**Hand-over note: unmanned observation aircraft**

The customer runs search and border patrols over forest and rough hills. They want a small unmanned fixed-wing aircraft that carries a camera and stays up for a whole day. They expect to take 60 a year.

**Flight**
- 24 hours in the air at a cruise of 80 km/h.
- Down to 65 km/h for a close look, and up to 130 km/h.
- At most 32 kg at take-off, including 4 kg of payload. The camera and its electronics count as payload.
- The camera must turn all round without stopping and look from the horizon to straight down.
- Control and live pictures out to 150 km, in line of sight.

**Launch**
They keep their pneumatic launcher. Its carriage holds four round pins, 12 mm in diameter. There are two on each side, 255 mm apart along the aircraft and 216 mm over the tips. It pushes on one pair at up to 12 g.

**Landing**
There is no runway. The crews use rough clearings about 150 m across, ringed by trees 15 m high. The aircraft must be fit to fly again afterwards, and nothing on board may see more than 12 g. If main power fails in flight, it must still come down under control.

**Handling**
- Span no more than 4.5 m.
- It travels in a van, so no piece may be longer than 2.2 m once it is taken apart.

**Surroundings**
-20 to 50 °C, dust and light rain. Petrol is the only fuel the crews have in the field.

## Design

## What a day in the air costs

At 80 km/h (22.2 m/s) and a mean 29 kg, I assume a lift-to-drag ratio of 16. Drag is then 18 N, or 400 W. A propeller at 70% and 100 W for the generator bring that to about 670 W at the shaft.

The other cases:
- **Launch:** 32 × 9.81 × 12 = 3.8 kN on one pair of pins, 1.9 kN each.
- **Wing:** I take 4 g in gusts and turns.
- **Canopy opening:** 8 g, or 2.5 kN, on one bridle leg.

## Choices that set the layout

| Question | Option | At the brief's limits | Result |
|---|---|---|---|
| Energy | Battery | 570 W × 24 h = 13.7 kWh, 68 kg at 200 Wh/kg | Out |
| | Petrol two-stroke | 670 W × 24 h × 0.45 kg/kWh = 7.2 kg; the tank holds 8.3 litres, 6.1 kg | Chosen |
| Landing | On the belly | Gliding in over 15 m trees takes 15 × 16 = 240 m | Out |
| | Parachute | Comes down steeply | Chosen |
| Propeller | In the nose | Its 406 mm disc turns in front of the camera | Out |
| | At the tail | Nose left to the camera | Chosen |
| Wing | Two halves | Joint carries about 480 N m at 4 g | Out |
| | Three panels, joints 770 mm out | 180 N m | Chosen |

The tank's middle is at x = 936 mm and the main spar at 935, so burning fuel hardly moves the balance point.

## Landing upside down

Upright, the aircraft would land on its camera ball and belly antenna. So the parachute leaves through the belly, and its two bridle legs turn the aircraft on its back. An airbag 700 mm across and 600 high fills on top of the wing.

The bag's top is about 705 mm above the thrust line and the tail tips 354. That leaves 350 mm of stroke before the tips touch. The propeller reaches only 203, so it stays clear. The V-tail gives two feet behind the bag, where a single fin would give one.

The vents burst at 6 kPa: 6,000 × 0.385 m² = 2.3 kN. At 5 m/s and 32 kg the bag must absorb 400 J of motion and 110 J of height. I estimate that it takes 600 J.

The parachute's lid hinges at its rear edge, so the airstream throws it open. A separate board with its own battery stops the engine, frees both lids and runs the blower. The autopilot arms it as the aircraft leaves the launcher. From then on it acts on command, and by itself when the beat on its own wire from the autopilot stops for 0.5 s. A dead autopilot or bus stops the beat. The autopilot also holds it back when bank or pitch has been more than 20° from what it asks for during 2 s, or when the engine has stood still for 20 s and the crew hasn't taken over or has lost the link.

## Wing and launch loads

The centre spar is a 28 mm square tube with a 3 mm wall. The wing's own 7.5 kg (estimated) relieves it: 24.5 kg × 4 g × 1 m / 2 = 480 N m. Over 2,170 mm³ that is about 220 MPa, under half of 7075-T6's yield of about 500; fatigue at the bolt holes is still to be worked out. The outer spars are 25 mm with 1.5 mm walls. Both tubes are 22 mm inside, so one 21.7 mm joiner fits both.

Ribs and webs keep the thin skins from buckling up to 7.5 MPa; at 4 g they bear 4.4. Four M6 bolts hold the wing to two 15 mm frames. The same frames carry launch pins, bridle and airbag anchors, so the wing's loads reach them without crossing the plastic shell. The shell still carries nose, tail, tank and bays.

## Engine, heat and fuel

The 28 cc engine hangs on eight hollow silicone bushes. At 10 N/mm each in shear under 2.26 kg, they give about 30 Hz. I expect coupled modes up to 46 Hz and a fore-and-aft one near 63 Hz, below the 86 Hz of cruise. There the last still passes on 1 / ((86 / 63)² − 1) = 1.16 of any fore-and-aft shake, so the bushes must be softer that way. Four M5 screws clamp post, firewall, tie tube and tail frame together. The firewall's sealed edge then sees only shear, and thrust enters the tail cone through the tail frame's bond.

The silencer sits over an open belly slot, behind a heat shield. The header, at an estimated 450 °C, passes 13 mm from the lined PA12 tail pan, whose temperature must be measured. A lift pump fills an 80 ml header tank, which returns any air to the main tank.

## Torque on each axis

At 130 km/h the air pressure is 800 Pa. I use a hinge coefficient of 0.6. Turret figures assume 120°/s reached in 0.1 s.

| Axis | Needs, N m | Has, N m |
|---|---|---|
| Aileron | 800 × 0.679 × 0.045² × 0.6 = 0.66 | Two servos, 1.6; 2 mm hinge wire in four lugs |
| Ruddervator | 0.51 | One servo, 0.8; three lugs |
| Propeller | About 1.7 kW at top speed, 2.2 | 2.4; direct drive |
| Throttle | Return spring, to be measured | Servo, 0.8; direct |
| Pan | 0.05 plus friction | 0.25; four-point bearing |
| Tilt | 0.04 | 0.1; two 6803 bearings |
| Fine | 0.01 | 0.04; motor's bearings and a 623 |
| Latches | 20 N × 0.3 × 24 mm = 0.14 | Servo, 0.8 |

The servos are geared; the turret motors drive directly, without backlash.

## Pieces for sixty aircraft a year

| Pieces | Material | Process and what it asks |
|---|---|---|
| Fuselage shells, lids | PET, 2 mm | Vacuum formed; sides lean for release |
| Nose, hatch, wing and tail skins | PC | Vacuum formed, routed |
| Tail cone, cowl, fairings, covers | PA12 | Powder printed; no tools |
| Main and tail spars | 7075-T6 | Sawn tube |
| Wing frames, joiners | 7075-T6 | Milled |
| Tail and nose frames, root ribs, most of the turret's structure | 6061-T6 | Milled or turned |
| Firewall, tray, horns | 6061-T6 | Laser cut, flat |
| Most ribs, webs, bulkheads | Plywood | Laser cut; ribs and webs half-lapped |
| Control surfaces | PC | Sawn from a hollow profile |
| Tank | HDPE | Rotomoulded |
| Silencer | Stainless 304 | Tube and sheet, welded |
| Launch pins | 42CrMo4 | Turned |

Petrol attacks polycarbonate, so PET is used round the tank. The wing's nose and the hatch, 60 to 70 mm from the filler, are still polycarbonate and need a guard against spills. Engine, generator, servos, motors, bearings, cameras, radios, parachute and airbag are bought.

## Cables, assembly and service

Cables run along both fuselage walls and part at plugs at the wing, tail panels and tail cone. The fuel hose has a 3 mm bore and a dry-break coupling at the tail joint.

1. Slide the wing frames over the tank and bond them into the lower shell with the bulkheads; close the upper shell.
2. Bolt on the tail module, with its engine, and the nose module, with its turret.
3. Fit the electronics tray through the top hatch.
4. Pack airbag and parachute; bolt on the centre wing; plug in outer wings and tails.

Each control surface servo comes out with its own cover.

## Check against the brief

| Target | Verdict |
|---|---|
| 60 a year | Not costed: the processes suit this number, but shop capacity isn't worked out |
| Span 4.5 m; pieces 2.2 m | Met as drawn: 4.0 m; the longest piece is the 1.9 m fuselage. To be checked again with the larger wing, tank and parachute bay |
| 32 kg | Missed with the changes below, and to be tested: 22.2 dry with turret + 6.1 fuel + 1.9 other payload = 30.2 kg. A heavier estimate of 24.3 dry gives 32.3, or 31.7 once payload at the turret replaces the 0.65 kg of trim weights. Without those weights, fuel for 24 h (1.1 kg), a larger canopy (0.9) and 0.25 m² more wing skin (0.8) bring the two estimates to 32.4 and 34.5 kg, before rack, fuel reserve, larger tail and the wing's margin: lighter skins or other savings must be found |
| 4 kg payload | Missed as built: turret and controller take 2.1 kg, and 0.5 can replace trim weights. The other 1.4 must hang at the balance point, where there is no rack yet: one must be added, clear of the launcher and the bridle |
| 24 h at 80 km/h | Missed on paper: 670 W × 0.45 kg/kWh = 0.30 kg/h, about 20 h. The tank must hold 8.3 × 7.2 / 6.1 = 9.8 litres, plus a reserve |
| 65 km/h | Missed at full mass: with 0.95 m² and a lift coefficient of 1.3, 73 km/h at 32 kg and 65 at 25 kg. Cruise at full mass has little margin. The wing needs 0.95 × 32 / 25 = 1.2 m² and a margin on top, with a tail to match, which costs drag at 130 km/h |
| 130 km/h | To be tested: as drawn it takes about 2.2 of the engine's 2.4 N m, and the larger wing takes more |
| Launcher pins, 12 g | Pin sizes met: 12 mm, 1,035 − 780 = 255 apart, 2 × 108 = 216 over the tips; strength to be tested |
| Clearing | To be tested: wind drift decides, so the opening height and a wind limit must be worked out. Flying again isn't shown either: drop tests must prove the airframe, and the bag's burst vents need renewing |
| 12 g at landing | Missed at full mass, and to be tested: the bag gives 10.6 g at 22.2 kg, with the tank empty. But 5 m/s at 32 kg needs a drag coefficient of 1.5 from the 4.2 m canopy. At 0.8 it falls at 6.8 m/s, too much for the bag. The canopy must then be 4.2 × 6.8 / 5 = 5.7 m across, about 0.9 kg heavier, in a larger bay. It must open in stages, or its area turns the 8 g of opening into 8 × (5.7 / 4.2)² = 14.7 g. The recovery board may also open it at 130 km/h, where the air presses (130 / 80)² = 2.6 times as hard as at 80: the stages must keep that below 12 g too |
| Camera view | Missed aft, and for the day camera sideways too: pan is endless and tilt runs from 10° up to 110° down, but looking aft the chin hides the ball's centre line until about 34° down. The day camera sits 17 mm higher, so its axis is clear only from about 44° down aft, 13° sideways and 1° ahead. Will the buyer accept turning the aircraft for that view? If not, the turret must hang 128 − 8 = 120 mm lower to see under the belly antenna, and 203 − 8 = 195 mm to see under the propeller's disc too, with more drag; its room over the launcher must then be checked |
| 150 km link | To be tested, once the link budget is worked out; line of sight takes a height of (150 / 4.12)² = 1,330 m over flat ground |
| Main power failure | To be tested: the recovery board has its own battery, and opens the parachute by itself when the autopilot's beat stops |
| -20 to 50 °C, dust, rain | To be tested; hinges have room to expand, bays are vented and drained. PET softens near 70 °C, which sun may bring on a 50 °C day: the shells' heat must be worked out, and their plastic changed if need be |
| Petrol only | Open: the two-stroke needs oil mixed in. Can the crews carry it? If not, it takes a four-stroke |

Three more weak spots stay open. The tank has no baffles, so half full in a 10° climb the balance point may move aft by 4% of the chord, and further with a larger tank: it needs baffles. At 3,500 rpm, or 58 Hz, the engine mount is near its 63 Hz mode and magnifies fore-and-aft shake: softer bushes must bring that mode well below 58 Hz, and what reaches the camera must be measured. Each ruddervator depends on one servo, and must be split in two with a servo each. Since the first and last could drop it on someone, the recovery board opens the parachute by itself once control is lost.

## What keeps it on the launcher

The model that follows doesn't have the larger canopy, wing, tail and tank or the rack yet. The larger canopy, 430 mm behind the spar, draws the balance point 0.9 × 430 / 32 = 12 mm aft, so wing or equipment must move to bring it back. Canopy, wing, tail with its servos, tank, rack, engine mount, spill guard, the plastics' heat, balance, weight and the trial of the automatic parachute hold up its release; the view aft and the engine's oil wait for the buyer's answers.

design.py (build123d, millimetres) builds the pieces and their assembly, and ends with product, the parts list, where each made piece names the folder of its shop programs. Its other words: bodies: what moves as one, the first standing still; joins: how the copies of a body hold; joints: a tree, each at 0 in the pose drawn; stops: copies that meet at the end of a range; loops: pins that close a linkage; cables: drawn only; order: each copy with the way it comes from, and how far; show: about six seconds of the product at work; stands: false if it is held, hung or bolted down; carries: the load of its use; yearly: how many are made in a year; spec: the ratings, loads, sizes and flows of such a product; drives: what moves each axis; tools: tool points with their payload; balances: it walks, flies, swims or balances. Part 1 of 5:

FILE: design.py
"""Fixed-wing observation aircraft: high wing, V-tail, pusher engine, camera turret, parachute recovery.

x runs forward from the spinner's tip, y to the left wing, z up from the thrust line.
"""
import math
from bisect import bisect
from collections import defaultdict, namedtuple
from functools import cache

from build123d import *


LEFT, RIGHT, UPPER, LOWER = 1, -1, 1, -1
SIDES = {LEFT: "Left", RIGHT: "Right"}
X, Y, Z = Vector(1, 0, 0), Vector(0, 1, 0), Vector(0, 0, 1)
CUT = Mode.SUBTRACT
PITCH = {2: 0.4, 2.5: 0.45, 3: 0.5, 4: 0.7, 5: 0.8, 6: 1, 10: 1.5}
CLEAR = {2: 2.4, 3: 3.4, 4: 4.5, 5: 5.5, 6: 6.6}
THRUST_LINE = 174                   # above the lower blade's tip

# Where petrol can reach, the fuselage is of PET, and the tail cone, which is warm too, of sintered PA12; nose, hatch, wing and tail are of polycarbonate
HULL_WALL, WING_WALL = 2, 1.4
SEAM, BOND, DRAFT = 0.09, 0.15, 0.025      # half a glue line, glue under a skin, lean of the sides
PLY, THIN_PLY, PRINT_WALL, CAP_WALL, SOCKET_HOLE = 6, 3, 1.6, 2.2, 12.2

# Bodies, by rows: x, half width, keel, crown, fullness above, fullness below, height of the seam
HULL = [(92, 48, -76, 44, 2.2, 2, -10), (170, 58, -92, 50, 2.5, 2, -10), (250, 67, -87, 53, 2.7, 2.1, -10),
        (380, 80, -71, 58, 3, 2.7, -10), (550, 94, -76, 68, 3.3, 3, -10), (700, 100, -80, 73, 3.6, 3, -10),
        (1050, 100, -81, 85, 3.6, 3, -10), (1120, 100, -81, 86, 3.6, 3, -10), (1300, 95, -79, 79, 3.3, 2.9, -10),
        (1450, 89, -76, 77, 2.8, 2.6, -10), (1580, 83, -74, 76, 2.5, 2.4, -10)]
NOSE = [(1580, 86, -85, 79, 2.3, 2.6, 12), (1596, 86, -85, 79, 2.3, 2.6, 12), (1626, 88, -95, 80, 2.3, 2.4, 12),
        (1662, 88, -90, 80, 2.3, 2.4, 12), (1720, 88, -74, 80, 2.2, 2.6, 12), (1790, 88, -46, 78, 2.2, 2.7, 12),
        (1835, 77, -24, 72, 2.2, 2.6, 12), (1865, 56, -10, 62, 2.2, 2.4, 12), (1884, 28, -1, 48, 2.2, 2.2, 12)]
CAP = [(1685, 79, 40, 85, 2.2, 2, 54), (1720, 82, 40, 96, 2.3, 2, 53), (1770, 82, 40, 102, 2.3, 2, 51),
       (1815, 80, 40, 100, 2.3, 2, 49), (1850, 66, 40, 90, 2.3, 2, 47), (1876, 36, 40, 72, 2.3, 2, 46)]
COWL = [(70, 39, 20, 92, 4.5, 2, 34), (100, 42, 20, 96, 5.5, 2, 34), (160, 42, 20, 96, 5.5, 2, 34),
        (205, 35, 20, 94, 4.5, 2, 34), (296, 25, 20, 92, 4.5, 2, 34)]
BLISTER = [(72, 12, 70, 90, 2.2, 2, 80), (96, 22, 70, 105, 2.2, 2, 80), (135, 24, 70, 110, 2.2, 2, 80),
           (175, 20, 70, 104, 2.2, 2, 80), (205, 10, 70, 90, 2.2, 2, 80)]
TANK = [(670, 88.5, -62.5, 50.5, 2.7, 2.4, -9), (1202, 88.5, -62.5, 50.5, 2.7, 2.4, -9)]

# Fuselage stations
CONE_END, DECK_END, TAIL_JOINT, NOSE_JOINT, NOSE_END = 92, 170, 380, 1580, 1884
BELLY_SLOT, EDGING = (240, 26), (8, 4)      # under the silencer: front end, half width; the strip round it
TAIL_DRAIN_X, DRAINS_X = 256, (1100, 1230)
FIREWALL_X, FIREWALL_T, BEAD = 246, 3, 3
FIREWALL_TIE, TIE_LUG = (10, 2), 6      # tube and wall; half the width of its lug on the tail frame
HEADER_NOTCH = (156, -32)           # in the tail pan's left rim: front end, foot
BAY_FRONT, TANK_FRONT = 656, 1210   # aft faces of the bulkheads at the tank's ends
WING_FRAMES = {"Rear": (780, 66), "Front": (1035, 71)}      # x, height of the wing seat
FRAME_T, TANK_WALL, TANK_EDGE = 15, 2.2, 18
TANK_PLAY, BAND_T, PAD_T = 2.1, 3, 10      # foam takes up the moulding's 1% and its swell in petrol
OUTLET_X, RETURN_X, GAUGE_X, FITTING_D, FILLER_BOSS = 895, 738, 936, 10, (18, 2)      # in the tank's top; the boss's radius and height
WAY_Y, WAY_Z, WAY_D, TAIL_WAY, FUEL_WAY = 76, 46, 13, (64, 2), (-60, -22)      # cable ways
FRAME_TOP_WAY, WALL_TOP_WAY, TOP_WAY_D, HOSE_X = (16, 59), (24, 58), 6.5, 640      # on the left for the suction hose and the gauge's lead, on the right for the return hose
LAUNCH_Z, LAUNCH_SEAT, LAUNCH_TIP, LAUNCH_THREAD, LAUNCH_COLLAR = -54.5, 80, 108, (10, 13), 15
TAIL_BOLTS, TAIL_DOWELS = [(side * y, z) for side in SIDES for y, z in ((52, -42), (50, 36))], [(side * 50, -8) for side in SIDES]
NOSE_BOLTS, NOSE_DOWELS = [(y, z) for y in (-58, 58) for z in (-40, 40)], [(side * 52, -53) for side in SIDES]
TRIM_WEIGHTS, TRIM_T, TRIM_SCREWS = 3, 6, [(side * 16, -72) for side in SIDES]
WING_WINDOW = [(681, 0), (683, 28), (700, 47), (740, 61), (830, 75), (930, 79), (1010, 75), (1060, 66), (1094, 51), (1107, 27), (1111, 0)]
HATCH = (1235, 1550, 58)            # aft edge, front edge, half width
LIDS = {UPPER: (407, 621, 58), LOWER: (398, 635, 72)}      # airbag above, parachute below
LID_NAMES = {UPPER: "Airbag", LOWER: "Parachute"}
TAPE, TAPE_OPEN = (32, 40, 0.5), 170      # the parachute lid's flush hinge
LID_GAP, LID_CORNER, HATCH_SCREW_Y, HATCH_SCREW_IN, SILL_W = 0.8, 12, 34, 8, 14
HINGE_X, HINGE_RISE, HINGE_HALF, KNUCKLE_HALF, KNUCKLE_R, HINGE_PIN_D, LEAF_TOP, LID_OPEN = 630, 5.5, 40, 22, 4.5, 3, 1, 177.2
LATCH_BACK, LATCH_DEPTH, LATCH_SCREWS, LATCH_SCREW_Z, LATCH_PLAY, KEEPER_T, KEEPER_SCREW = 12, 27.5, (-33, 14), -12, 0.5, 3.5, (24, 9)
LATCH_X = {UPPER: TAIL_JOINT + PLY + LATCH_BACK, LOWER: BAY_FRONT - LATCH_BACK}
SHELF_Z, FLOOR_Z, FLOOR_T, TRAY_Z, TRAY_T, ISOLATOR, CHOCK, NUT_HOLE = 23, -58, 4, 12, 3, 15, (14, 56), 5.5
TRAY_POSTS = [(x, y) for x in (1258, 1520) for y in (-48, 48)]
BATTERY, BATTERY_X, STRAPS_X, STRAP_W, STRAP_T = (132, 76, 56), 1490, (1452, 1492), 20, 1.2
POWER_BOARD, POWER_BOARD_X, RECOVERY_BOARD, RECOVERY_BOARD_X, BOARD_T, BOARD_EDGE, BOARD_CORNER = (150, 80), 1340, (60, 56), 1484, 1.6, 5, 2
RECOVERY_BATTERY, RECOVERY_BATTERY_AT, BLADE_ANTENNA = (105, 22, 34), (1459, 52.5), (99.6, 8.6, 42)
PARACHUTE, AIRBAG = (408, 610, 70), (434, 608, 56)      # the packs: aft end, front end, half width
BRIDLE_NOTCH, BRIDLE_Y = (12, 10), 48      # depth and width in the opening's front edge
BRIDLE_SLEEVE, FORK_EAR, FORK_DROP, FORK_END, FORK_WINDOW = (9, 10), 6, 7, 7.5, (10, 17)      # under each wing frame: the bolt below the keel, the ears below the bolt
GUY_D, GUY_X, GUY_Y, ANCHOR_Y, ANCHOR_Z, ANCHOR_D, ANCHOR_L = 2.5, 596, 64, 93, 30, 10, 10.5      # the airbag's four guys: where they leave its bay, and their anchors
BLOWER_X, BLOWER_D, BLOWER_RISE, NECK_LAP = 612, 36, 20, 10      # its mouth
GRILLES = [(RIGHT, 1262), (RIGHT, 1401), (LEFT, 1367)]
GRILLE, GRILLE_Z, VENT_D, VENT_PITCH = (110, 32), 11, 22, 34
ANTENNAS_X, SWITCH_AT, SWITCH_D, FILLER_AT, FILLER_D, SEAL_WALL = (1298, 1496), (1254, 36), 19, (1165, -35), 25, 2
FILLER_NECK, FILLER_WELL, GAITER_T, CAP_T = 29, 46, 1, 5      # the neck stands on the tank, free in a hole of the skin
BLADE_X, BLADE_CHORD, BLADE_T, BLADE_TIP, BLADE_SCREW = 1335, 108, 13, -128, 63
COWL_FEET = [(x, side * y) for x, y in ((205, 40), (272, 33)) for side in SIDES]
COWL_RIBS, COWL_RIB, COWL_RIB_Z = (76, 151, 5), (4, 1.2), (50, 86)      # first, last, spaces; width, height
CLOTH_SCREW_AT, TIE_MOUNT_AT = (164, -39), (401, -36)
NOSE_FRAME_T, NOSE_SCREWS = 10, {UPPER: (25, 90, 155), LOWER: (205, 250, 290, 335)}
NOSE_STRIP, NOSE_STRIP_SCREWS, NOSE_STRIP_Z = (1594, 1848, 26, 2.5), (1634, 1734, 1834), 20      # ends, width, thickness
SEAM_STRIP = (20, 0.5)
SNOUT, CAP_POSTS = (1862, 1900, 27, 2, 78), [(x, side * y) for x, y in ((1700, 50), (1745, 62)) for side in SIDES]

# Aerofoils, by rows: span, length ahead of the spar, length behind it, height above the chord, below it, of the hinge line
WING_X, WING_Z, INCIDENCE, WING_JOINT, WING_TIP = 935, 82, 2, 770, 1966
CENTRE = [(-40, 168, 250, 25, 14, 2.3), (0, 175, 255, 25, 14, 2.3), (40, 168, 250, 25, 14, 2.3), (70, 140, 236, 24, 13, 2.3),
          (100, 100, 216, 23, 12, 2.3), (140, 73, 200, 22, 11, 2.3), (200, 65, 192, 21.5, 10.5, 2.3), (WING_JOINT, 62, 178, 21.5, 10.5, 2.3)]
OUTER = [CENTRE[-1], (WING_TIP, 57, 149, 20, 9, 2.3)]
TAIL_X, TAIL_Z, DIHEDRAL, TAIL_ROOT, TAIL_TIP, TAIL_CAP = 322, -18, 35, 104, 630, 18
TAIL = [(TAIL_ROOT, 48, 144, 11.5, 11.5, 0), (TAIL_TIP, 48, 144, 11.5, 11.5, 0)]
STUB = [(50, 58, 148, 21, 21, 0), (80, 52, 145, 14, 14, 0), (TAIL_ROOT, 48, 144, 11.5, 11.5, 0)]
EDGE = 0.5                          # half the trailing edge's thickness
SPAR_W, CENTRE_SPAR, OUTER_SPAR = 5.5, (28, 3, 3), (25, 1.5, 2)      # spar's height; side, wall, corner
JOINER, JOINER_REACH, JOINER_BOLT, JOINER_SLOTS = 21.7, 160, 90, ((48, 60), (126, 46))
FRONT_SPAR_X, FRONT_SPAR_FROM, DOWEL_X, PLUG_X, LEAD_X, PITOT_LEAD_X = 38, 200, -95, -28, -21, 24
RIBS = {"Inner rib": (CENTRE, 200), "Middle rib": (CENTRE, 480), "Outer rib": (OUTER, 1020), "Closing rib": (OUTER, 1281), "Aileron rib": (OUTER, 1624)}
WEB_X, REAR_WEB_X, AILERON_WEB, LAP_Z = -62, -112, (-56, 1400, 1780), 3
ROOT_RIB_Y, ROOT_RIB_T, BUSH_T, BUSH_D, BUSH_SPIGOT, BOLT_GRIP = 30, 15, 5, 14, 9, {"Rear": 13, "Front": 21}
TIP_RIB_T, POD_SCREWS, POD_W, POD_TAIL, POD_SUNK = 4, (-70, 26), 5, -210, 4
POD = [(0, 2), (40, 12), (110, 24), (190, 30), (250, 27), (285, 16), (300, 0)]      # x, radius
LIGHT_AT, PITOT_Y, PITOT_W = (-42, 1905), 437, 5
TAIL_SPAR, SPIGOT_END, SPIGOT_BORE, TAIL_LOCK, LOCK_X, LOCK_SEAT, TAIL_DOWEL_X, TAIL_LEAD_X, TAIL_FRAME_T = (14, 2), 30, 14.26, 96, 7.5, 8.8, -62, -30, 18
TAIL_RIBS = (TAIL_ROOT + 0.5, 250, 470, TAIL_TIP - PLY)

# Control surfaces: aerofoil, middle of the span, length, length of the hinge wire, side of the horns, horns and hinge lugs from the middle, throw
Surface = namedtuple("Surface", "rows mid length wire up horns lugs throw")
AILERON = Surface(OUTER, 1624, 679, 682.5, UPPER, (-249, 249), (-305, -100, 100, 305), 20)
RUDDERVATOR = Surface(TAIL, 367, 523, 524.5, LOWER, (17.5,), (-220, -30, 220), 25)
FLAP_CHORD, FLAP_R, FLAP_WALL, WIRE_D, SHROUD, HINGE_SPAR_X = 45, 6.3, 1.2, 2, 6, 7.5
LUG_PLAY, LUG_FLOAT = 0.3, 1.2      # each side: the lug nearest the middle locates the surface; the others leave room for 70 K
ARM, PUSHROD, ROD_LENGTH, HORN_T, BALL_W, TANG = 24, 66, 50, 3, 5, (-25, -9)
SERVO_RATED, SERVO_PEAK, SERVO_SPEED = 0.8, 2.4, 300      # N m, degrees a second
SERVO_EARS, SERVO_ARM_Z, SERVO_POST, SERVO_RISE = (-31, 11.5), 14.5, 3, 9.3
COVER, COVER_T, COVER_SCREWS = (-38, 19, 30), 1.5, [(x, y) for x in (-31, 12) for y in (-26, 26)]
SERVO_PLUG, SERVO_PLUG_AT = (7, 18), (-11, 58)      # in each servo's slack lead, beside its cover

# Power unit
PROP_X, PROP_R, PROP_PITCH, PROP_HUB, PROP_ANGLE, PILOT, PROP_BOLT_R, WASHER_T = 43, 203, 356, 16, 32, 10, 10.5, 4
STATOR_SCREW_R, STATOR_T = 20.5, 16
SPINNER = [(5.5, 0), (15, 13), (21, 31)]      # radius, x
CYLINDER_X, MOUNT_X, MOUNT_T, POST_D, STAY_T = 132, 166, 5, 12, 1.5
FLANGE_D, FLANGE_T, ENGINE_BUSH, TURRET_BUSH = 14, 4, (5, 10, 14, 0.8), (6, 9, 12, 0.7)      # rubber bushes, in pairs: flange as squeezed; bore, spigot, flange, squeeze
BUSH_HOLLOW, BUSH_LIP, BUSH_GRIP = 8, 1.5, 0.2      # the engine's bushes: the room round the post, the lip that centres them on it
MOUNT_POSTS = [(y, z) for y in (-36, 36) for z in (-24, 24)]
ENGINE_BOLTS = [(y, z) for y in (-22, 22) for z in (-19, 19)]
THROTTLE_X, THROTTLE_BOLT, THROTTLE_SHUT, THROTTLE_SERVO_Y, BRACKET_T, BRACKET_SCREW_Z = 197, 17, 50, 31, 6, 11
PORT_Y, PORT_Z, PORT_BOLT, HEADER, HEADER_R, HEADER_TURN = 38, 20, 15, (14, 1), 28, 42
CAN, CAN_X, CAN_Z, CAN_LENGTH, CAN_END, TAILPIPE, TAILPIPE_DROP, SHIELD_T, SHIELD_ARC, SHIELD_LAP = (35, 1), 118, -56, 100, (42, 1), (12, 1, 44), 7, 0.5, 180, 12

# Turret, about the ball's centre
TURRET_X, TURRET_Z, BALL_R, BALL_HALF, BALL_FACE, DRUM_R, LOOK_DOWN = 1790, -25, 68, 40, 50, 71, 40
BOOM_Z, BOOM_T, BOOM_HALF, BOOM_DEPTH, BOOM_RAILS, BOOM_BOLTS = 60, 5, 48, 28, 1712, [(y, z) for y in (-30, 30) for z in (43, 56)]
# The 1.54 kg turret rides on eight gel bushes at 26 Hz. At launch it rocks on to the snubbers round them: 2.4 degrees, 5.3 at the nose's skin
DAMPERS, SNUBBER, SWAY = [(x, y) for x in (-36, 36) for y in (-40, 40)], (14, 18, 3), 6
PAN_BEARING, PAN_BEARING_Z, PAN_STACK_Z, PAN_TOP, PLATE_Z, PLATE_T, PAN_SCREW_R, HUB_SCREW_R = (30, 42, 7), 83, 98, 112, 94, 3, 33.5, 19.5
PAN_RING, READER, READ_GAP, READER_X, FINE_BEARING = (26, 33), (23, 1.6, 1), 0.3, -19, (3, 10, 4)      # the reader's bore, its board and its head's height
BRIDGE_Z, BRIDGE_T, ARM_Y, ARM_T, LEG_T, LEG_HALF, ARM_R = 69.5, 7, 41.5, 22, 12, 16, 24
ARM_SCREWS, DRUM_SCREWS = [(x, y) for x in (-10, 10) for y in (3, 9)], [(-10, 42), (10, 42)]
TILT_BEARING, TILT_STACK_Y, RING_HALF, RING_WINDOW, TRUNNION_SEAT = (17, 26, 5), 52, 12, (66, 108, 18), 14
FORK_HALF, HUB_D, SHAFT_BORE, GROOVE = 32, 46, 16, 7
TILT_RANGE, FINE_RANGE = (-10, 110), 4      # below level; each way
STOP_R, STOP_PIN, STOP_BUFFER, STOP_GROOVE, STOP_OVERRUN = 18.5, (3, 14), (6, 4.5), (7, 3.5), 3      # the tilt stop: pin, buffer, groove's width and depth, degrees past the range
FINE_STOP, FINE_STOP_Z, FINE_STOP_GAP = (23, 32, 6), -25, 3      # two lugs ahead of the bench: inner face, front end, thickness
ARM_BORES = [("way", 23.5, 0), ("bearing seat", TILT_BEARING[1] + 0.04, 1), ("winding room", 37.6, 1 + TILT_BEARING[2]), ("stator seat", 40.06, TILT_STACK_Y - ARM_Y)]
SHELL_SCREWS = [(y, z) for y in (-29, 29) for z in (-53, 53)]
BENCH_T, BENCH_TOP, BENCH_FOOT, FINE_SCREW_Y = 8, 39, -52, 8
PIVOT_PLAY = 0.03                   # the fine axis's pin is bonded in the bench
SENSORS = {"Thermal": (0, -22, 36, 42), "Day": (-11, 17, 24, 28), "Pointer": (18, 19, 12, 14)}      # y, z, barrel, window
SENSOR_SCREWS, GYRO, GYRO_AT = {"Thermal": 16.5, "Day": 11}, (11, 11, 6), (11, 4)

# Bought boxes with two ears: length, width, height
BOXES = {"Autopilot": (84, 46, 22), "Main radio": (84, 46, 20), "Backup radio": (62, 44, 16), "Video encoder": (62, 44, 14),
         "Engine controller": (50, 44, 18), "Fuel pump": (64, 26, 28), "Ignition module": (54, 32, 22), "Fuel filter": (40, 18, 18),
         "Header tank": (70, 34, 36), "Lift pump": (40, 18, 22), "Junction block": (40, 18, 14), "Gimbal controller": (72, 80, 76)}
EAR, EAR_T = {**dict.fromkeys(BOXES, 4.5), "Ignition module": 7}, 3
ON_TRAY = {"Autopilot": (1316, 27), "Main radio": (1316, -27), "Backup radio": (1410, 27), "Video encoder": (1410, -27)}
ON_FIREWALL = {"Engine controller": (0, -13), "Fuel pump": (0, -52)}
IGNITION_AT, FILTER_AT, HEADER_TANK_AT, LIFT_PUMP_AT, GROMMET_D = (0, 35), (-58, -14), (4, 0), (62, -14), 12
SATELLITE_X, SATELLITE, CHARGE_AT = 1400, (36, 10), (1472, 44)
FIREWALL_WAYS = {"throttle": (50, 0), "generator": (-52, -8), "injector": (-52, 9), "sensors": (0, 36), "fuel": (-42, -38)}
JUNCTION_AT, CONTROLLER_X, BOOM_WAY_X, BOOM_WAY_D, STATOR_WAY = (0, -6), 1652, 1708, 18, (-14, 15)

# Plugs on the two boards, from each board's middle
POWER_PLUGS = {"Left wing": (-56, 34), "Left tail": (-42, 34), "Engine": (-28, 34), "Switch": (-14, 34), "Autopilot": (14, 34), "Backup radio": (36, 34), "Turret": (51, 34),
               "Right wing": (-56, -34), "Right tail": (-42, -34), "Generator": (-21, -34), "Main radio": (14, -34), "Video encoder": (36, -34), "Recovery": (54, -34),
               "Battery": (68, 0), "Thermistor": (68, -14)}
ROOT_PLUG = (846, 40, 57)           # in each wing cable's slack loop, under the wing
AIR_UNION, AIR_UNION_AT = (11, 24), (948, 26, 58)      # in the slack loop of the pitot and static hoses, under the wing
RECOVERY_PLUGS, PLUG_H = {"Cell": (-12, 22), "Bus": (-12, -22), "Bay": (8, -22), "Cell thermistor": (23, 0)}, 10


# ---------------------------------------------------------------- Features

Bore = namedtuple("Bore", "at along d depth tapped reamed", defaults=(False, False))


def sin(degrees):
    return math.sin(math.radians(degrees))


def cos(degrees):
    return math.cos(math.radians(degrees))


def steps(start, end, count):
    return [start + (end - start) * k / count for k in range(count + 1)]


def around(radius, count=4, first=45):
    return [(radius * cos(first + k * 360 / count), radius * sin(first + k * 360 / count)) for k in range(count)]


def facing(at, normal, x_dir=None):
    """The place whose z is that normal."""
    normal = Vector(normal).normalized()
    x_dir = Vector(x_dir) if x_dir is not None else X if abs(normal.X) < 0.9 else Y
    return Location(Plane(Vector(at), x_dir - normal * x_dir.dot(normal), normal))


def point(place, at=(0, 0, 0)):
    return (place * Pos(Vector(at))).position


def way(place, along=Z):
    return point(place, along) - place.position


def station(x):
    """A flat piece across the fuselage: its x is y, its y is z, its thickness runs forward from x."""
    return facing((x, 0, 0), X, Y)


def block(x0, x1, y0, y1, z0, z1, mode=Mode.ADD, corner=0, axis=Axis.Z):
    solid = Solid.make_box(abs(x1 - x0), abs(y1 - y0), abs(z1 - z0), Plane((min(x0, x1), min(y0, y1), min(z0, z1))))
    add(solid.fillet(corner, solid.edges().filter_by(axis)) if corner else solid, mode=mode)


def rod(at, along, d, length, mode=Mode.ADD):
    add(Solid.make_cylinder(d / 2, length, Plane(Vector(at), z_dir=Vector(along))), mode=mode)


def drill(bores):
    """Drilled holes with their points; a tapped one is drilled three pitches deeper than its thread."""
    cutters = []
    for at, along, d, depth, tapped, _ in bores:
        core, deep = (d - PITCH[d], depth + 3 * PITCH[d]) if tapped else (d, depth)
        outline = [(0, 0), (d / 2, 0), *([(d / 2, depth)] + [(core / 2, depth)]) * tapped, (core / 2, deep), (0, deep + 0.3 * core)]
        section = Face(Wire.make_polygon([(r, 0, z) for r, z in outline]))
        cutters.append(Solid.revolve(section, 360, Axis.Z).moved(facing(at, along)))
    if cutters:
        add(cutters, mode=CUT)


def threads(bores):
    return [{"male": False, "d": b.d, "pitch": PITCH[b.d], "from": list(b.at), "to": list(Vector(b.at) + Vector(b.along) * b.depth)} for b in bores if b.tapped]


def turned(outline, bores=()):
    """A piece revolved about z from (radius, z) corners."""
    with BuildPart() as piece:
        with BuildSketch(Plane.XZ):
            Polygon(*outline, align=None)
        revolve(axis=Axis.Z)
        drill(bores)
    return piece.part


def ring(inner, outer, z0, z1):
    return turned([(inner / 2, z0), (outer / 2, z0), (outer / 2, z1), (inner / 2, z1)])


def polygon(corners, radius=0):
    face = Face(Wire.make_polygon([(*c, 0) for c in corners]))
    face = face if face.normal_at().Z > 0 else -face
    return face.fillet_2d(radius, face.vertices()) if radius else face


def both_sides(corners):
    """An outline from its half on the positive side of the first coordinate."""
    return [*corners, *((-a, b) for a, b in corners[::-1] if a)]


def oblong(x0, x1, half, radius):
    return polygon([(x0, -half), (x1, -half), (x1, half), (x0, half)], radius)


def plate(outline, thickness, holes=(), windows=(), bores=()):
    """A flat piece with round holes (x, y, d), windows and drilled holes."""
    with BuildPart() as piece:
        with BuildSketch():
            add(outline)
            for window in windows:
                add(window, mode=CUT)
            for x, y, d in holes:
                with Locations((x, y)):
                    Circle(d / 2, mode=CUT)
        extrude(amount=thickness, dir=Z)
        drill(bores)
    return piece.part


def through(places, d, thickness, tapped=False, reamed=False):
    """Holes down through a flat piece."""
    return [Bore((x, y, thickness), -Z, d, thickness + (2.5 * PITCH[d] if tapped else 1), tapped, reamed) for x, y in places]


def spline(points):
    return Edge.make_spline([Vector(p) for p in points], parameters=list(range(len(points))))


def closed(*edges):
    """A wire of these edges, with straight lines across the gaps between them."""
    gaps = [Edge.make_line(a @ 1, b @ 0) if (a @ 1 - b @ 0).length > 1e-4 else None for a, b in zip(edges, edges[1:] + edges[:1])]
    return Wire([edge for pair in zip(edges, gaps) for edge in pair if edge is not None])


# ---------------------------------------------------------------- Lofted bodies

def glide(rows, x):
    """The row at x, on curves that pass through the rows and never overshoot them."""
    k = min(max(bisect([row[0] for row in rows], x) - 1, 0), len(rows) - 2)
    rate = lambda i, c: (rows[i + 1][c] - rows[i][c]) / (rows[i + 1][0] - rows[i][0])
    blend = lambda p, q: 2 * p * q / (p + q) if p * q > 0 else 0
    h = rows[k + 1][0] - rows[k][0]
    t, row = (x - rows[k][0]) / h, []
    for c in range(1, len(rows[0])):
        a, b, m = rows[k][c], rows[k + 1][c], rate(k, c)
        p, q = blend(rate(k - 1, c), m) if k else m, blend(m, rate(k + 1, c)) if k < len(rows) - 2 else m
        row.append(a + t * h * m if not 0 <= t <= 1 else
                   (1 + 2 * t) * (1 - t) ** 2 * a + t * (1 - t) ** 2 * h * p + t * t * (3 - 2 * t) * b + t * t * (t - 1) * h * q)
    return row


def on_row(row, x, angle):
    """A point of a section; the angle is 0 on the left, 90 at the crown and 270 at the keel."""
    half, keel, crown, above, below, mid = row
    n, high = (above, crown - mid) if sin(angle) >= 0 else (below, mid - keel)
    r = (abs(cos(angle)) ** n + abs(sin(angle)) ** n) ** (-1 / n)
    return Vector(x, (half - DRAFT * high * r * abs(sin(angle))) * r * cos(angle), mid + high * r * sin(angle))


def skin_points(rows, x, angles):
    """Points of the skin at x, each with its outward normal."""
    here, aft, fore = (glide(rows, x + d) for d in (0, -0.5, 0.5))
    return [(on_row(here, x, a), (on_row(here, x, a + 0.01) - on_row(here, x, a - 0.01)).cross(on_row(fore, x + 0.5, a) - on_row(aft, x - 0.5, a)).normalized()) for a in angles]


def half_section(rows, x, side, inset=0.0, rim=0.0):
    """The upper or lower half of a section, that far inside the skin, ending that far from the seam."""
    points = [p - Vector(0, n.Y, n.Z) * (inset / (1 - n.X ** 2)) for p, n in skin_points(rows, x, steps(side * 0.02, side * 179.98, 24))]
    half, *_, mid = glide(rows, x)
    half -= inset * math.hypot(1, glide(rows, x + 0.5)[0] - glide(rows, x - 0.5)[0])
    return [Vector(x, half, mid + side * rim), *points[1:-1], Vector(x, -half, mid + side * rim)]


def stations(x0, x1, step):
    return steps(x0, x1, max(round(abs(x1 - x0) / step), 3))


def shell(rows, x0, x1, side, wall=HULL_WALL, step=30):
    """The upper or lower half of a body's skin."""
    return Solid.make_loft([closed(spline(half_section(rows, x, side, 0, SEAM)), spline(half_section(rows, x, side, wall, SEAM)[::-1])) for x in stations(x0, x1, step)])


def body(rows, x0, x1, inset=0.0, step=20):
    return Solid.make_loft([closed(spline(half_section(rows, x, UPPER, inset)), spline(half_section(rows, x, LOWER, inset)[::-1])) for x in stations(x0, x1, step)])


def dome(rows, x0, x1, inset=0.0, skirt=0.0, side=UPPER, step=12):
    """Half of a body, carried on past its seam by a skirt."""
    wires = []
    for x in stations(x0, x1, step):
        points = half_section(rows, x, side, inset)
        hem = [p + Vector(0, math.copysign(DRAFT * skirt, p.Y), -side * skirt) for p in (points[-1], points[0])]
        wires.append(closed(spline(points), Edge.make_line(*hem)) if skirt else closed(spline(points)))
    return Solid.make_loft(wires)


def on_skin(rows, x, side, y=None, z=None, inset=0.0):
    """The place on the skin, facing out: at y on the upper or lower side, or at z on the left or right side."""
    row = glide(rows, x)
    low, high = (0, side * 180) if z is None else (90 - side * 180, 90)
    for _ in range(32):
        angle = (low + high) / 2
        p = on_row(row, x, angle)
        low, high = (angle, high) if (p.Y > y if z is None else p.Z < z) else (low, angle)
    p, n = skin_points(rows, x, [angle])[0]
    return facing(p - n * inset, n)


def former(rows, x, thickness, inset=HULL_WALL + BOND):
    """The outline of a frame that stands inside the skin from x forward."""
    halves = []
    for side in (UPPER, LOWER):
        faces = zip(*(half_section(rows, at, side, inset) for at in (x, x + thickness)))
        halves.append([(p.Y, p.Z) for p in (min(pair, key=lambda p: math.hypot(p.Y, p.Z - rows[0][6])) for pair in faces)])
    return Face(closed(spline(halves[0]), spline(halves[1][::-1])))


def deck_outline(x0, x1, z, thickness):
    """The outline of a level floor between the fuselage's sides."""
    edge = lambda at: at.position.Y - (HULL_WALL + BOND) / way(at).Y
    halves = [(x, min(edge(on_skin(HULL, x, LEFT, z=level)) for level in (z, z + thickness)) - 0.1 * (z < -30)) for x in steps(x0, x1, 8)]
    return Face(closed(spline([(x, -y) for x, y in halves]), spline(halves[::-1])))


# ---------------------------------------------------------------- Aerofoils

def foil_height(row, side, x):
    """A wedge up to the hinge line, a smooth rise to the spar, and an elliptic nose."""
    nose, tail, above, below, rise = row
    crest, hinge = above if side == UPPER else below, FLAP_R + side * rise
    slope, run = (hinge - EDGE) / FLAP_CHORD, tail - FLAP_CHORD
    if x >= 0:
        return crest * math.sqrt(max(1 - (x / nose) ** 2, 0))
    t = (x + run) / run
    return hinge + slope * run * t if t < 0 else hinge + (crest - hinge) * t * t * (3 - 2 * t) + slope * run * t * (1 - t) ** 2


def foil_outline(row, side, aft, fore):
    return [(x, foil_height(row, side, x)) for x in steps(-row[1], 0, aft)[:-1] + [row[0] * sin(a) for a in steps(0, 90, fore)]]


def foil_inside(rows, y, side, inset):
    """A dense run of (x, height) that far inside the upper or lower skin, from where it leaves the seam to where it meets it."""
    here, inboard, outboard = (foil_outline(glide(rows, abs(y) + d), side, 60, 60) for d in (0, -1, 1))
    run = []
    for (x0, h0), (x, h), (x1, h1), a, b in zip(here[:1] + here, here, here[1:] + [(here[-2][0], -here[-2][1])], inboard, outboard):
        length = math.hypot(x1 - x0, h1 - h0)
        nx, nh = (h0 - h1) / length, (x1 - x0) / length
        depth = inset * math.hypot(1, ((b[0] - a[0]) * nx + (b[1] - a[1]) * nh) / 2)
        run.append((x - nx * depth, h - nh * depth))
    first = next(k for k, p in enumerate(run) if p[1] > SEAM)
    last = next(k for k in range(first, len(run)) if run[k][1] <= SEAM)
    cross = lambda a, b: (a[0] + (b[0] - a[0]) * (SEAM - a[1]) / (b[1] - a[1]), SEAM)
    return [cross(*run[first - 1:first + 1]), *run[first:last], cross(*run[last - 1:last + 1])]


def height_at(run, x):
    k = min(max(bisect([p[0] for p in run], x), 1), len(run) - 1)
    (x0, h0), (x1, h1) = run[k - 1], run[k]
    return h0 + (h1 - h0) * (x - x0) / (x1 - x0)


def foil_curve(rows, y, side, rim=0.0):
    row = glide(rows, abs(y))
    run = [(x, foil_height(row, side, x)) for x in (-row[1] + (row[0] + row[1]) * sin(a) for a in steps(0, 90, 30))]
    return [Vector(x, y, side * max(h, rim)) for x, h in run]


def foil_stations(rows, y0, y1):
    return stations(y0, y1, 20) if len(rows) > 2 else steps(y0, y1, 2)


def foil_skin(rows, y0, y1, side):
    """The upper or lower skin of a panel."""
    wires = []
    for y in foil_stations(rows, y0, y1):
        outside, run = foil_curve(rows, y, side, SEAM), foil_inside(rows, y, side, WING_WALL)
        inside = [(x, y, side * height_at(run, x)) for x in (run[0][0] + (run[-1][0] - run[0][0]) * sin(a) for a in steps(90, 0, 30))]
        wires.append(closed(spline(outside), spline(inside), Edge.make_line((outside[0].X, y, side * SEAM), outside[0])))
    return Solid.make_loft(wires)


def foil_wire(rows, y, thick=1.0, short=0.0):
    upper, lower = ([Vector(p.X * (1 - short), y, p.Z * thick) for p in foil_curve(rows, y, side)] for side in (UPPER, LOWER))
    return closed(spline(upper), spline(lower[::-1]))


def rib_outline(rows, ys, x0, x1):
    """A rib from x0 to x1 that fits inside the skins at all these stations: its x is the chord, its y the height."""
    xs, edges = [x0 + (x1 - x0) * sin(a) for a in steps(0, 75, 20)], []
    xs = [x0 + (x - x0) / sin(75) for x in xs]
    for side in (LOWER, UPPER):
        runs = [foil_inside(rows, y, side, WING_WALL + BOND) for y in ys]
        edges.append(spline([(x, side * min(height_at(run, x) for run in runs)) for x in xs][::-side]))
    return Face(closed(*edges))


def rib_place(y, thickness):
    """A rib whose middle lies at that span."""
    return facing((0, y + thickness / 2, 0), -Y)


def hinge_x(rows, span):
    return FLAP_CHORD - glide(rows, span)[1]


def hinge_place(surface, side):
    """The middle of a control surface's hinge line in its panel: x forward, z toward the horns."""
    sweep = hinge_x(surface.rows, surface.mid + 1) - hinge_x(surface.rows, surface.mid)
    return facing((hinge_x(surface.rows, surface.mid), side * surface.mid, surface.rows[0][5]), Z * surface.up, (1, -side * sweep, 0))


def cover_place(surface, side, horn):
    """A servo's cover in the skin opposite the horn, seen from the hinge line: z inward, the servo's axis one pushrod from the hinge."""
    row, x = glide(surface.rows, surface.mid + horn), PUSHROD
    level = lambda at: -foil_height(row, -surface.up, at + FLAP_CHORD - row[1]) - row[4] * surface.up
    for _ in range(6):
        aft, fore = (Vector(x + d, 0, level(x + d)) for d in (COVER[0] - 5, COVER[1] + 5))
        chord = (fore - aft).normalized()
        origin, normal = aft + chord * (5 - COVER[0]), chord.cross(Y)
        x += PUSHROD - (origin + normal * SERVO_RISE).length
    return facing(origin + Y * (side * surface.up * (horn - SERVO_POST - SERVO_ARM_Z)), normal, chord)


# ---------------------------------------------------------------- Fuselage skins

def lid_outline(lid, gap=0.0):
    aft, fore, half = lid
    return oblong(aft + gap, fore - gap, half - gap, LID_CORNER - gap)


def notched(lid, notches):
    """A lid's opening. Bridle and guys leave by notches that are open to it, and fall clear as the lid goes."""
    deep, wide = BRIDLE_NOTCH
    opening = (lid_outline(lid) + [at * SlotOverall(2 * deep, wide).face() for at in notches]).face()
    return opening.fillet_2d(2, [v for v in opening.vertices() if any((v.center() - at.position).length < 0.6 * wide for at in notches)])


def disc(x, y, radius):
    return Face(Wire.make_circle(radius, Plane((x, y, 0))))


def wing_window():
    points = [*WING_WINDOW, *((x, -y) for x, y in WING_WINDOW[-2:0:-1])][::-1]
    return Face(Wire([Edge.make_spline([Vector(*p) for p in points], periodic=True)]))


def skin_bore(place, d, wall=HULL_WALL):
    return Bore(point(place, Z * 2), -way(place), d, wall + 4 + d / 5)


def grille_place(side, x):
    return on_skin(HULL, x, side, z=GRILLE_Z)


def hatch_screws(x):
    return [on_skin(HULL, x, UPPER, y=side * HATCH_SCREW_Y) for side in SIDES]


def hatch_ends():
    return {"Rear": (HATCH[0], 1), "Front": (HATCH[1], -1)}


def nose_screws(side):
    return [facing(*pair) for pair in skin_points(NOSE, NOSE_JOINT + NOSE_FRAME_T / 2 + 1, NOSE_SCREWS[side])]


def strip_screws(hand):
    return [on_skin(NOSE, x, hand, z=NOSE_STRIP_Z) for x in NOSE_STRIP_SCREWS]


def side_screw(at, hand=LEFT):
    return on_skin(HULL, at[0], hand, z=at[1])


def keeper_screws(side):
    return [on_skin(HULL, LATCH_X[side] + side * KEEPER_SCREW[0], side, y=hand * KEEPER_SCREW[1]) for hand in SIDES]


def blade_screws():
    return [on_skin(HULL, BLADE_X + d, LOWER, y=0) for d in (-BLADE_SCREW, BLADE_SCREW)]


def cowl_feet():
    return [on_skin(HULL, x, UPPER, y=y) for x, y in COWL_FEET]


def tail_place(side):
    return Location((TAIL_X, 0, TAIL_Z), (side * DIHEDRAL, 0, 0))


def belly_slot(grown=0):
    return oblong(CONE_END - 14 - grown, BELLY_SLOT[0] + grown, BELLY_SLOT[1] + grown, 12 + grown)


def filler_place():
    return on_skin(HULL, FILLER_AT[0], UPPER, y=FILLER_AT[1])


Skin = namedtuple("Skin", "rows x0 x1 side step outline windows bores")


@cache
def hull_skin(name):
    """Each formed half: its body, ends and side, its routed outline and windows, and its drilled holes."""
    aft, fore = TAIL_JOINT + 0.2, NOSE_JOINT - 0.2
    if name == "upper shell":
        vents = [grille_place(side, x + k * VENT_PITCH) for side, x in GRILLES for k in (-1, 0, 1)]
        bores = [*(skin_bore(at, VENT_D) for at in vents), skin_bore(on_skin(HULL, SWITCH_AT[0], LEFT, z=SWITCH_AT[1]), SWITCH_D + 0.5)]
        bores += [Bore((x, side * 102, ANCHOR_Z), Y * -side, ANCHOR_D + 0.5, 12) for x, _ in WING_FRAMES.values() for side in SIDES]
        airbag = notched(LIDS[UPPER], [Pos(GUY_X, side * LIDS[UPPER][2]) * Rot(0, 0, 90) for side in SIDES])
        return Skin(HULL, aft, fore, UPPER, 30, None, [wing_window(), lid_outline(HATCH), airbag, disc(*FILLER_AT, FILLER_WELL / 2)], bores)
    if name == "lower shell":
        bores = [Bore((x, side * 100, LAUNCH_Z), Y * -side, LAUNCH_COLLAR + 0.5, 26) for x, _ in WING_FRAMES.values() for side in SIDES]
        forks = [oblong(x - FORK_WINDOW[0], x + FORK_WINDOW[0], FORK_WINDOW[1], 4.5) for x, _ in WING_FRAMES.values()]
        bores += [*(skin_bore(at, CLEAR[3]) for at in blade_screws()), skin_bore(on_skin(HULL, BLADE_X, LOWER, y=0), 7)]
        bores += [*(skin_bore(side_screw(TIE_MOUNT_AT, hand), CLEAR[3]) for hand in SIDES), *(skin_bore(on_skin(HULL, x, LOWER, y=0), 3) for x in DRAINS_X)]
        return Skin(HULL, aft, fore, LOWER, 30, None, [notched(LIDS[LOWER], [Pos(LIDS[LOWER][1], BRIDLE_Y)]), *forks], bores)
    if name == "tail deck":
        bores = [Bore(point(tail_place(side), (x, side * 100, 0)), way(tail_place(side), Y * -side), d, 36) for side in SIDES for x, d in ((0, 14.5), (TAIL_LEAD_X, 8))]
        bores += [*(skin_bore(at, CLEAR[3]) for at in cowl_feet()), skin_bore(on_skin(HULL, 280, UPPER, y=0), 10)]
        return Skin(HULL, DECK_END, TAIL_JOINT - 0.2, UPPER, 15, None, [], bores)
    if name == "tail pan":
        bores = [skin_bore(on_skin(HULL, TAIL_DRAIN_X, LOWER, y=0), 3), *(skin_bore(side_screw(CLOTH_SCREW_AT, hand), CLEAR[3]) for hand in SIDES)]
        return Skin(HULL, CONE_END, TAIL_JOINT - 0.2, LOWER, 15, None, [belly_slot()], bores)
    if name in ("upper nose", "lower nose"):
        side = UPPER if name == "upper nose" else LOWER
        opening = disc(TURRET_X, 0, DRUM_R - 4 if side == UPPER else DRUM_R + SWAY)
        screws = nose_screws(side) + [at for hand in SIDES for at in strip_screws(hand) if side == UPPER]
        return Skin(NOSE, NOSE_JOINT + 0.3, NOSE_END, side, 7, None, [opening], [skin_bore(at, CLEAR[3]) for at in screws])
    if name == "hatch":
        bores = [skin_bore(at, CLEAR[3]) for x, inward in hatch_ends().values() for at in hatch_screws(x + inward * HATCH_SCREW_IN)]
        bores += [skin_bore(on_skin(HULL, x, UPPER, y=0), 6.5) for x in ANTENNAS_X]
        return Skin(HULL, HATCH[0] - 5, HATCH[1] + 5, UPPER, 30, lid_outline(HATCH, LID_GAP), [], bores)
    side = UPPER if name == "airbag lid" else LOWER
    return Skin(HULL, LIDS[side][0] - 5, LIDS[side][1] + 5, side, 30, lid_outline(LIDS[side], LID_GAP), [], [skin_bore(at, 2.5) for at in keeper_screws(side)])


def untrimmed(skin):
    return skin.x0 - 2 * skin.step, skin.x1 + 2 * skin.step


def make_hull_skin(name):
    skin = hull_skin(name)
    with BuildPart() as piece:
        add(shell(skin.rows, *untrimmed(skin), skin.side, step=skin.step))
        block(skin.x0, skin.x1, -150, 150, -150, 150, Mode.INTERSECT)
        if skin.outline is not None:
            extrude(skin.outline, 150, both=True, mode=Mode.INTERSECT)
        for window in skin.windows:
            extrude(window, 150, both=True, mode=CUT)
        drill(skin.bores)
    return piece.part


def make_tail_cone(name):
    """Two beads hold the firewall's edge between them. The pan's left rim is cut down beside the header."""
    side, (fore, foot) = hull_skin(name).side, HEADER_NOTCH
    with BuildPart() as piece:
        add(make_hull_skin(name))
        for x in (FIREWALL_X - BOND - BEAD, FIREWALL_X + FIREWALL_T + BOND):
            bead = dome(HULL, x, x + BEAD, HULL_WALL / 2, side=side) - dome(HULL, x - 1, x + BEAD + 1, HULL_WALL + BEAD, 2, side)
            add(bead & Solid.make_box(BEAD + 2, 200, 100, Plane((x - 1, -100, HULL[0][6] + side * 51 - 50))))
        if side == LOWER:
            block(CONE_END - 20, fore, 0, 100, foot, 20, CUT, 10, Axis.Y)
    return piece.part


def seam_strip(rows, x0, x1, width, thickness, hand=LEFT, step=20):
    """Lies inside both halves of a body's skin, and is the same above and below their seam."""
    mid, heights, wires = rows[0][6], steps(-width / 2, width / 2, 4), []
    for x in stations(x0, x1, step):
        reach = {z: min(at.position.Y - (HULL_WALL + BOND) / way(at).Y for at in (on_skin(rows, x, LEFT, z=mid + s * z) for s in SIDES)) for z in heights}
        wires.append(closed(spline([(x, hand * reach[z], mid + z) for z in heights]), spline([(x, hand * (reach[z] - thickness), mid + z) for z in heights[::-1]])))
    return Solid.make_loft(wires)


REAR_FRAME_X, FRONT_FRAME_X = (x for x, _ in WING_FRAMES.values())
TAIL_SEAMS = {"Engine": (DECK_END, FIREWALL_X - BEAD), "Pump": (FIREWALL_X + FIREWALL_T + BEAD, TAIL_X - TAIL_FRAME_T / 2), "Ignition": (TAIL_X + TAIL_FRAME_T / 2, TAIL_JOINT - PLY)}

HULL_SEAMS = {"Recovery": (TAIL_JOINT + PLY, BAY_FRONT), "Rear tank": (BAY_FRONT + PLY, REAR_FRAME_X - FRAME_T / 2), "Middle tank": (REAR_FRAME_X + FRAME_T / 2, FRONT_FRAME_X - FRAME_T / 2),
              "Front tank": (FRONT_FRAME_X + FRAME_T / 2, TANK_FRONT), "Avionics": (TANK_FRONT + PLY, NOSE_JOINT - PLY)}


def make_seam_strip(bay):
    """From frame to frame; bonded into the lower half, it guides the upper one and laps their joint."""
    aft, fore = {**TAIL_SEAMS, **HULL_SEAMS}[bay]
    with BuildPart() as piece:
        add(seam_strip(HULL, aft + 1, fore - 1, *SEAM_STRIP))
    return piece.part


def make_nose_strip(hand):
    """Bonded into the lower nose; the upper one laps it and is screwed to its three bosses."""
    with BuildPart() as piece:
        add(seam_strip(NOSE, *NOSE_STRIP, hand, 6))
        for at in strip_screws(hand):
            rod(point(at, Z * -3.4), -way(at), 8.5, 4.6)
            rod(at.position, -way(at), 4, 12, CUT)
    return piece.part


# ---------------------------------------------------------------- Frames and floors

def ears(name, x, y, upright=False):
    reach = BOXES[name][0] / 2 + EAR[name]
    return [(x, y + d) if upright else (x + d, y) for d in (-reach, reach)]


def cable_ways(y=WAY_Y, z=WAY_Z, d=WAY_D):
    return [(side * y, z, d) for side in SIDES]


def firewall_bores():
    return through([at for name, (y, z) in ON_FIREWALL.items() for at in ears(name, y, z)], 3, FIREWALL_T, tapped=True)


def make_firewall():
    holes = [*((y, z, CLEAR[5]) for y, z in MOUNT_POSTS), *((y, z, GROMMET_D) for y, z in FIREWALL_WAYS.values())]
    return plate(former(HULL, FIREWALL_X, FIREWALL_T), FIREWALL_T, holes, bores=firewall_bores())


def tail_frame_bores():
    mouth = 90
    sockets = [Bore((side * mouth * cos(DIHEDRAL), TAIL_Z + mouth * sin(DIHEDRAL), TAIL_FRAME_T / 2), (-side * cos(DIHEDRAL), -sin(DIHEDRAL), 0), SPIGOT_BORE, mouth - SPIGOT_END + 2, reamed=True) for side in SIDES]
    return sockets + through(MOUNT_POSTS, CLEAR[5], TAIL_FRAME_T)


def make_tail_frame():
    """A thin ring with two arms in a V, bored for the tail spigots; the launch's 23 N m a panel stresses their walls to 60 MPa.
    Four lugs on the arms take the engine's screws."""
    x, rim, half = TAIL_X - TAIL_FRAME_T / 2, 3, 9.5
    flank = lambda along, across: (along * cos(DIHEDRAL) - across * sin(DIHEDRAL), TAIL_Z + along * sin(DIHEDRAL) + across * cos(DIHEDRAL))
    rise = half * math.tan(math.radians(DIHEDRAL))
    with BuildSketch() as windows:
        add(former(HULL, x, TAIL_FRAME_T, HULL_WALL + BOND + rim))
        add(polygon(both_sides([(half / sin(DIHEDRAL), TAIL_Z), flank(100, -half), flank(100, half), (0, flank(rise, half)[1])])), mode=CUT)
        for y, z in MOUNT_POSTS:
            along, across = abs(y) * cos(DIHEDRAL) + (z - TAIL_Z) * sin(DIHEDRAL), (z - TAIL_Z) * cos(DIHEDRAL) - abs(y) * sin(DIHEDRAL)
            end = across + math.copysign(TIE_LUG, across)
            corners = [flank(along + d, out) for d, out in ((-TIE_LUG, 0), (-TIE_LUG, end), (TIE_LUG, end), (TIE_LUG, 0))]
            add(polygon([(math.copysign(a, y), b) for a, b in corners]), mode=CUT)
        fillet([v for v in windows.vertices() if abs(v.Y - HULL[0][6]) > 0.1], 4)
    return plate(former(HULL, x, TAIL_FRAME_T), TAIL_FRAME_T, windows=windows.faces(), bores=tail_frame_bores())


TIE_LENGTH = TAIL_X - TAIL_FRAME_T / 2 - FIREWALL_X - FIREWALL_T


def make_firewall_tie():
    """The engine's screws clamp post, firewall, tie and tail frame into one; at 8 g each bears 240 N, and the firewall's edge only shear."""
    d, wall = FIREWALL_TIE
    return ring(d - 2 * wall, d, 0, TIE_LENGTH)


def latch_place(side):
    """On a latch servo's axis, under its ears, with z toward the lid and x toward the lid's hinge."""
    return facing(on_skin(HULL, LATCH_X[side], side, y=0).position - Z * (side * LATCH_DEPTH), Z * side, X * side)


def latch_screws(side):
    return [(p.Y, p.Z) for p in (point(latch_place(side), (0, y, LATCH_SCREW_Z)) for y in LATCH_SCREWS)]


JOINT_HOLES = [*((y, z, CLEAR[5]) for y, z in TAIL_BOLTS), *cable_ways(*TAIL_WAY, SOCKET_HOLE), (*FUEL_WAY, SOCKET_HOLE)]
IGNITION_SCREWS = ears("Ignition module", *IGNITION_AT)
BAY_BULKHEAD_BORES, FRONT_BULKHEAD_BORES = through(TAIL_DOWELS, 6.1, PLY), through(NOSE_DOWELS, 6.1, PLY)
TAIL_BULKHEAD_BORES = BAY_BULKHEAD_BORES + through(IGNITION_SCREWS, CLEAR[3], PLY)
BAY_NUTS = [*latch_screws(UPPER), *ears("Junction block", *JUNCTION_AT)]
TANK_WALL_NUTS = [*latch_screws(LOWER), *ears("Fuel filter", *FILTER_AT, upright=True), *ears("Header tank", *HEADER_TANK_AT), *ears("Lift pump", *LIFT_PUMP_AT, upright=True)]


def make_tail_bulkhead():
    """With the tail cone unbolted, pump and controller lie behind its window, the ignition above it, and a straight key reaches the engine's four screws."""
    holes = [*JOINT_HOLES, *((y, z, 12) for y, z in latch_screws(UPPER)), *((y, z, 10) for y, z in MOUNT_POSTS if z > 0)]
    return plate(former(HULL, TAIL_JOINT - PLY, PLY), PLY, holes, [Pos(0, -24) * oblong(-41, 41, 32, 10)], TAIL_BULKHEAD_BORES)


def make_bay_bulkhead():
    holes = [*JOINT_HOLES, *((y, z, NUT_HOLE) for y, z in BAY_NUTS), *((y, z, 7) for y, z in IGNITION_SCREWS)]
    return plate(former(HULL, TAIL_JOINT, PLY), PLY, holes, bores=BAY_BULKHEAD_BORES)


def make_tank_bulkhead(x, nuts=(), hands=(LEFT,)):
    """Shuts the tank off from the other bays; the rear one takes its 800 N at launch, at 13 MPa. The sealant in its ways isn't drawn."""
    holes = [*cable_ways(WAY_Y - 4, WAY_Z - 2), *((hand * WALL_TOP_WAY[0], WALL_TOP_WAY[1], TOP_WAY_D) for hand in hands), *((y, z, NUT_HOLE) for y, z in nuts)]
    return plate(former(HULL, x, PLY), PLY, holes)


def make_front_bulkhead():
    window = polygon(both_sides([(38, -56), (44, 0), (42, 62)]), 8)
    return plate(former(HULL, NOSE_JOINT - PLY, PLY), PLY, [(y, z, CLEAR[5]) for y, z in NOSE_BOLTS], [window], FRONT_BULKHEAD_BORES)


FORK_OUT = BRIDLE_SLEEVE[1] / 2 + FORK_EAR


def wing_frame_bores(name):
    x, seat = WING_FRAMES[name]
    mid, keel = FRAME_T / 2, glide(HULL, x)[1]
    bores = [Bore((side * ROOT_RIB_Y, seat, mid), -Y, 6, seat - TANK[0][3] + 3, True) for side in SIDES]
    bores += [Bore((side * ROOT_RIB_Y, seat, mid), -Y, BUSH_SPIGOT + 0.1, 3) for side in SIDES]
    bores += [Bore((side * LAUNCH_SEAT, LAUNCH_Z, mid), X * -side, LAUNCH_THREAD[0], LAUNCH_THREAD[1] + 4, True) for side in SIDES]
    bores += [Bore((side * ANCHOR_Y, ANCHOR_Z, mid), X * -side, 5, 17, True) for side in SIDES]
    return bores + [Bore((FORK_OUT, keel - FORK_DROP, mid), -X, 6.1, 2 * FORK_OUT + 1)] + through([FRAME_TOP_WAY], TOP_WAY_D, FRAME_T)


def make_wing_frame(name):
    """A ring round the tank, with the wing's seat, two launch pins, two airbag anchors and a fork for the bridle.
    Its leg swings from aft to straight down on the fork's bolt: 2500 N shear that to 62 MPa, and bend the ears to 55."""
    x, seat = WING_FRAMES[name]
    keel, gap = glide(HULL, x)[1], BRIDLE_SLEEVE[1] / 2
    root, end = keel + HULL_WALL + 1, keel - FORK_DROP - FORK_END
    with BuildPart() as piece:
        with BuildSketch():
            add(former(HULL, x - FRAME_T / 2, FRAME_T))
            add(polygon(both_sides([(FORK_OUT + 3.2, end), (FORK_OUT + 3.2, root + 2)])))
            for y0, y1 in ((-gap, gap), (FORK_OUT, 26), (-26, -FORK_OUT)):
                add(polygon([(y0, end - 10), (y1, end - 10), (y1, root), (y0, root)], 3.2), mode=CUT)
            add(former(TANK, x, FRAME_T, -TANK_PLAY), mode=CUT)
            add(polygon(both_sides([(100, seat), (100, 100)])), mode=CUT)
            for side in SIDES:
                add(polygon([(side * y, LAUNCH_Z + z) for y, z in ((LAUNCH_SEAT, -30), (120, -30), (120, 11), (LAUNCH_SEAT, 11))], 3.5), mode=CUT)
                add(polygon([(side * y, ANCHOR_Z + z) for y, z in ((ANCHOR_Y, -9), (120, -9), (120, 9), (ANCHOR_Y, 9))], 3.2), mode=CUT)
            with Locations(*((y, z) for y, z, _ in cable_ways())):
                Circle(WAY_D / 2, mode=CUT)
        extrude(amount=FRAME_T, dir=Z)
        drill(wing_frame_bores(name))
    return piece.part


def make_shelf():
    """Between the airbag and the parachute."""
    windows = [Pos(0, side * 78.5) * oblong(BAY_FRONT - 48, BAY_FRONT - 18, 8.5, 6) for side in SIDES]
    return plate(deck_outline(AIRBAG[0] - 2, BAY_FRONT - 0.1, SHELF_Z, THIN_PLY), THIN_PLY, [(HOSE_X, y, 8) for y in (-WALL_TOP_WAY[0], LIFT_PUMP_AT[0])], windows)


def board_holes(size):
    return [(a * (size[0] / 2 - BOARD_EDGE), b * (size[1] / 2 - BOARD_EDGE)) for a in ((-1, 0, 1) if size[0] > 100 else (-1, 1)) for b in (-1, 1)]


def make_floor():
    holes = [*((x, y, CLEAR[4]) for x, y in TRAY_POSTS), *((POWER_BOARD_X + x, y, CLEAR[3]) for x, y in board_holes(POWER_BOARD)), (BLADE_X, -52, 10)]
    slots = [Pos(x, side * (BATTERY[1] / 2 + 1.5)) * oblong(-STRAP_W / 2 - 1, STRAP_W / 2 + 1, 2, 1) for x in STRAPS_X for side in SIDES]
    return plate(deck_outline(TANK_FRONT + PLY + 0.1, NOSE_JOINT - PLY - 0.1, FLOOR_Z, FLOOR_T), FLOOR_T, holes, slots)


def make_battery_chock():
    """Takes the battery's 140 N at launch."""
    return plate(oblong(-CHOCK[0] / 2, CHOCK[0] / 2, CHOCK[1] / 2, 2), PLY)


def tray_bores():
    places = [at for name, (x, y) in ON_TRAY.items() for at in ears(name, x, y)]
    return through(places + [(RECOVERY_BOARD_X + x, y) for x, y in board_holes(RECOVERY_BOARD)], 3, TRAY_T, tapped=True)


def make_tray():
    windows = [Pos(x, y) * oblong(6 - BOXES[name][0] / 2, BOXES[name][0] / 2 - 6, 16, 6) for name, (x, y) in ON_TRAY.items()]
    return plate(oblong(1250, 1528, 55, 6), TRAY_T, [*((x, y, CLEAR[4]) for x, y in TRAY_POSTS), (*CHARGE_AT, SOCKET_HOLE)], windows, tray_bores())


def make_board(size):
    return plate(oblong(-size[0] / 2, size[0] / 2, size[1] / 2, BOARD_CORNER), BOARD_T, [(x, y, 3.2) for x, y in board_holes(size)])


# ---------------------------------------------------------------- Tank

def tank_body(inset=0.0):
    with BuildPart() as piece:
        outline = [p for side in (UPPER, LOWER) for p in half_section(TANK, TANK[0][0] + inset, side, inset)[::side][:-1]]
        extrude(Face(Wire([Edge.make_spline(outline[12:] + outline[:12], periodic=True)])), TANK[1][0] - TANK[0][0] - 2 * inset, dir=X)
        fillet([edge for edge in piece.edges() if edge.bounding_box().size.X < 1], TANK_EDGE - inset)
        top = FILLER_BOSS[0] - 0.6 * inset
        add(Solid.make_cone(top, top + 8, 14).moved(filler_port() * Pos(0, 0, inset)))
    return piece.part


def tank_port(x):
    """On the tank's top, facing in."""
    return facing((x, 0, TANK[0][3]), -Z)
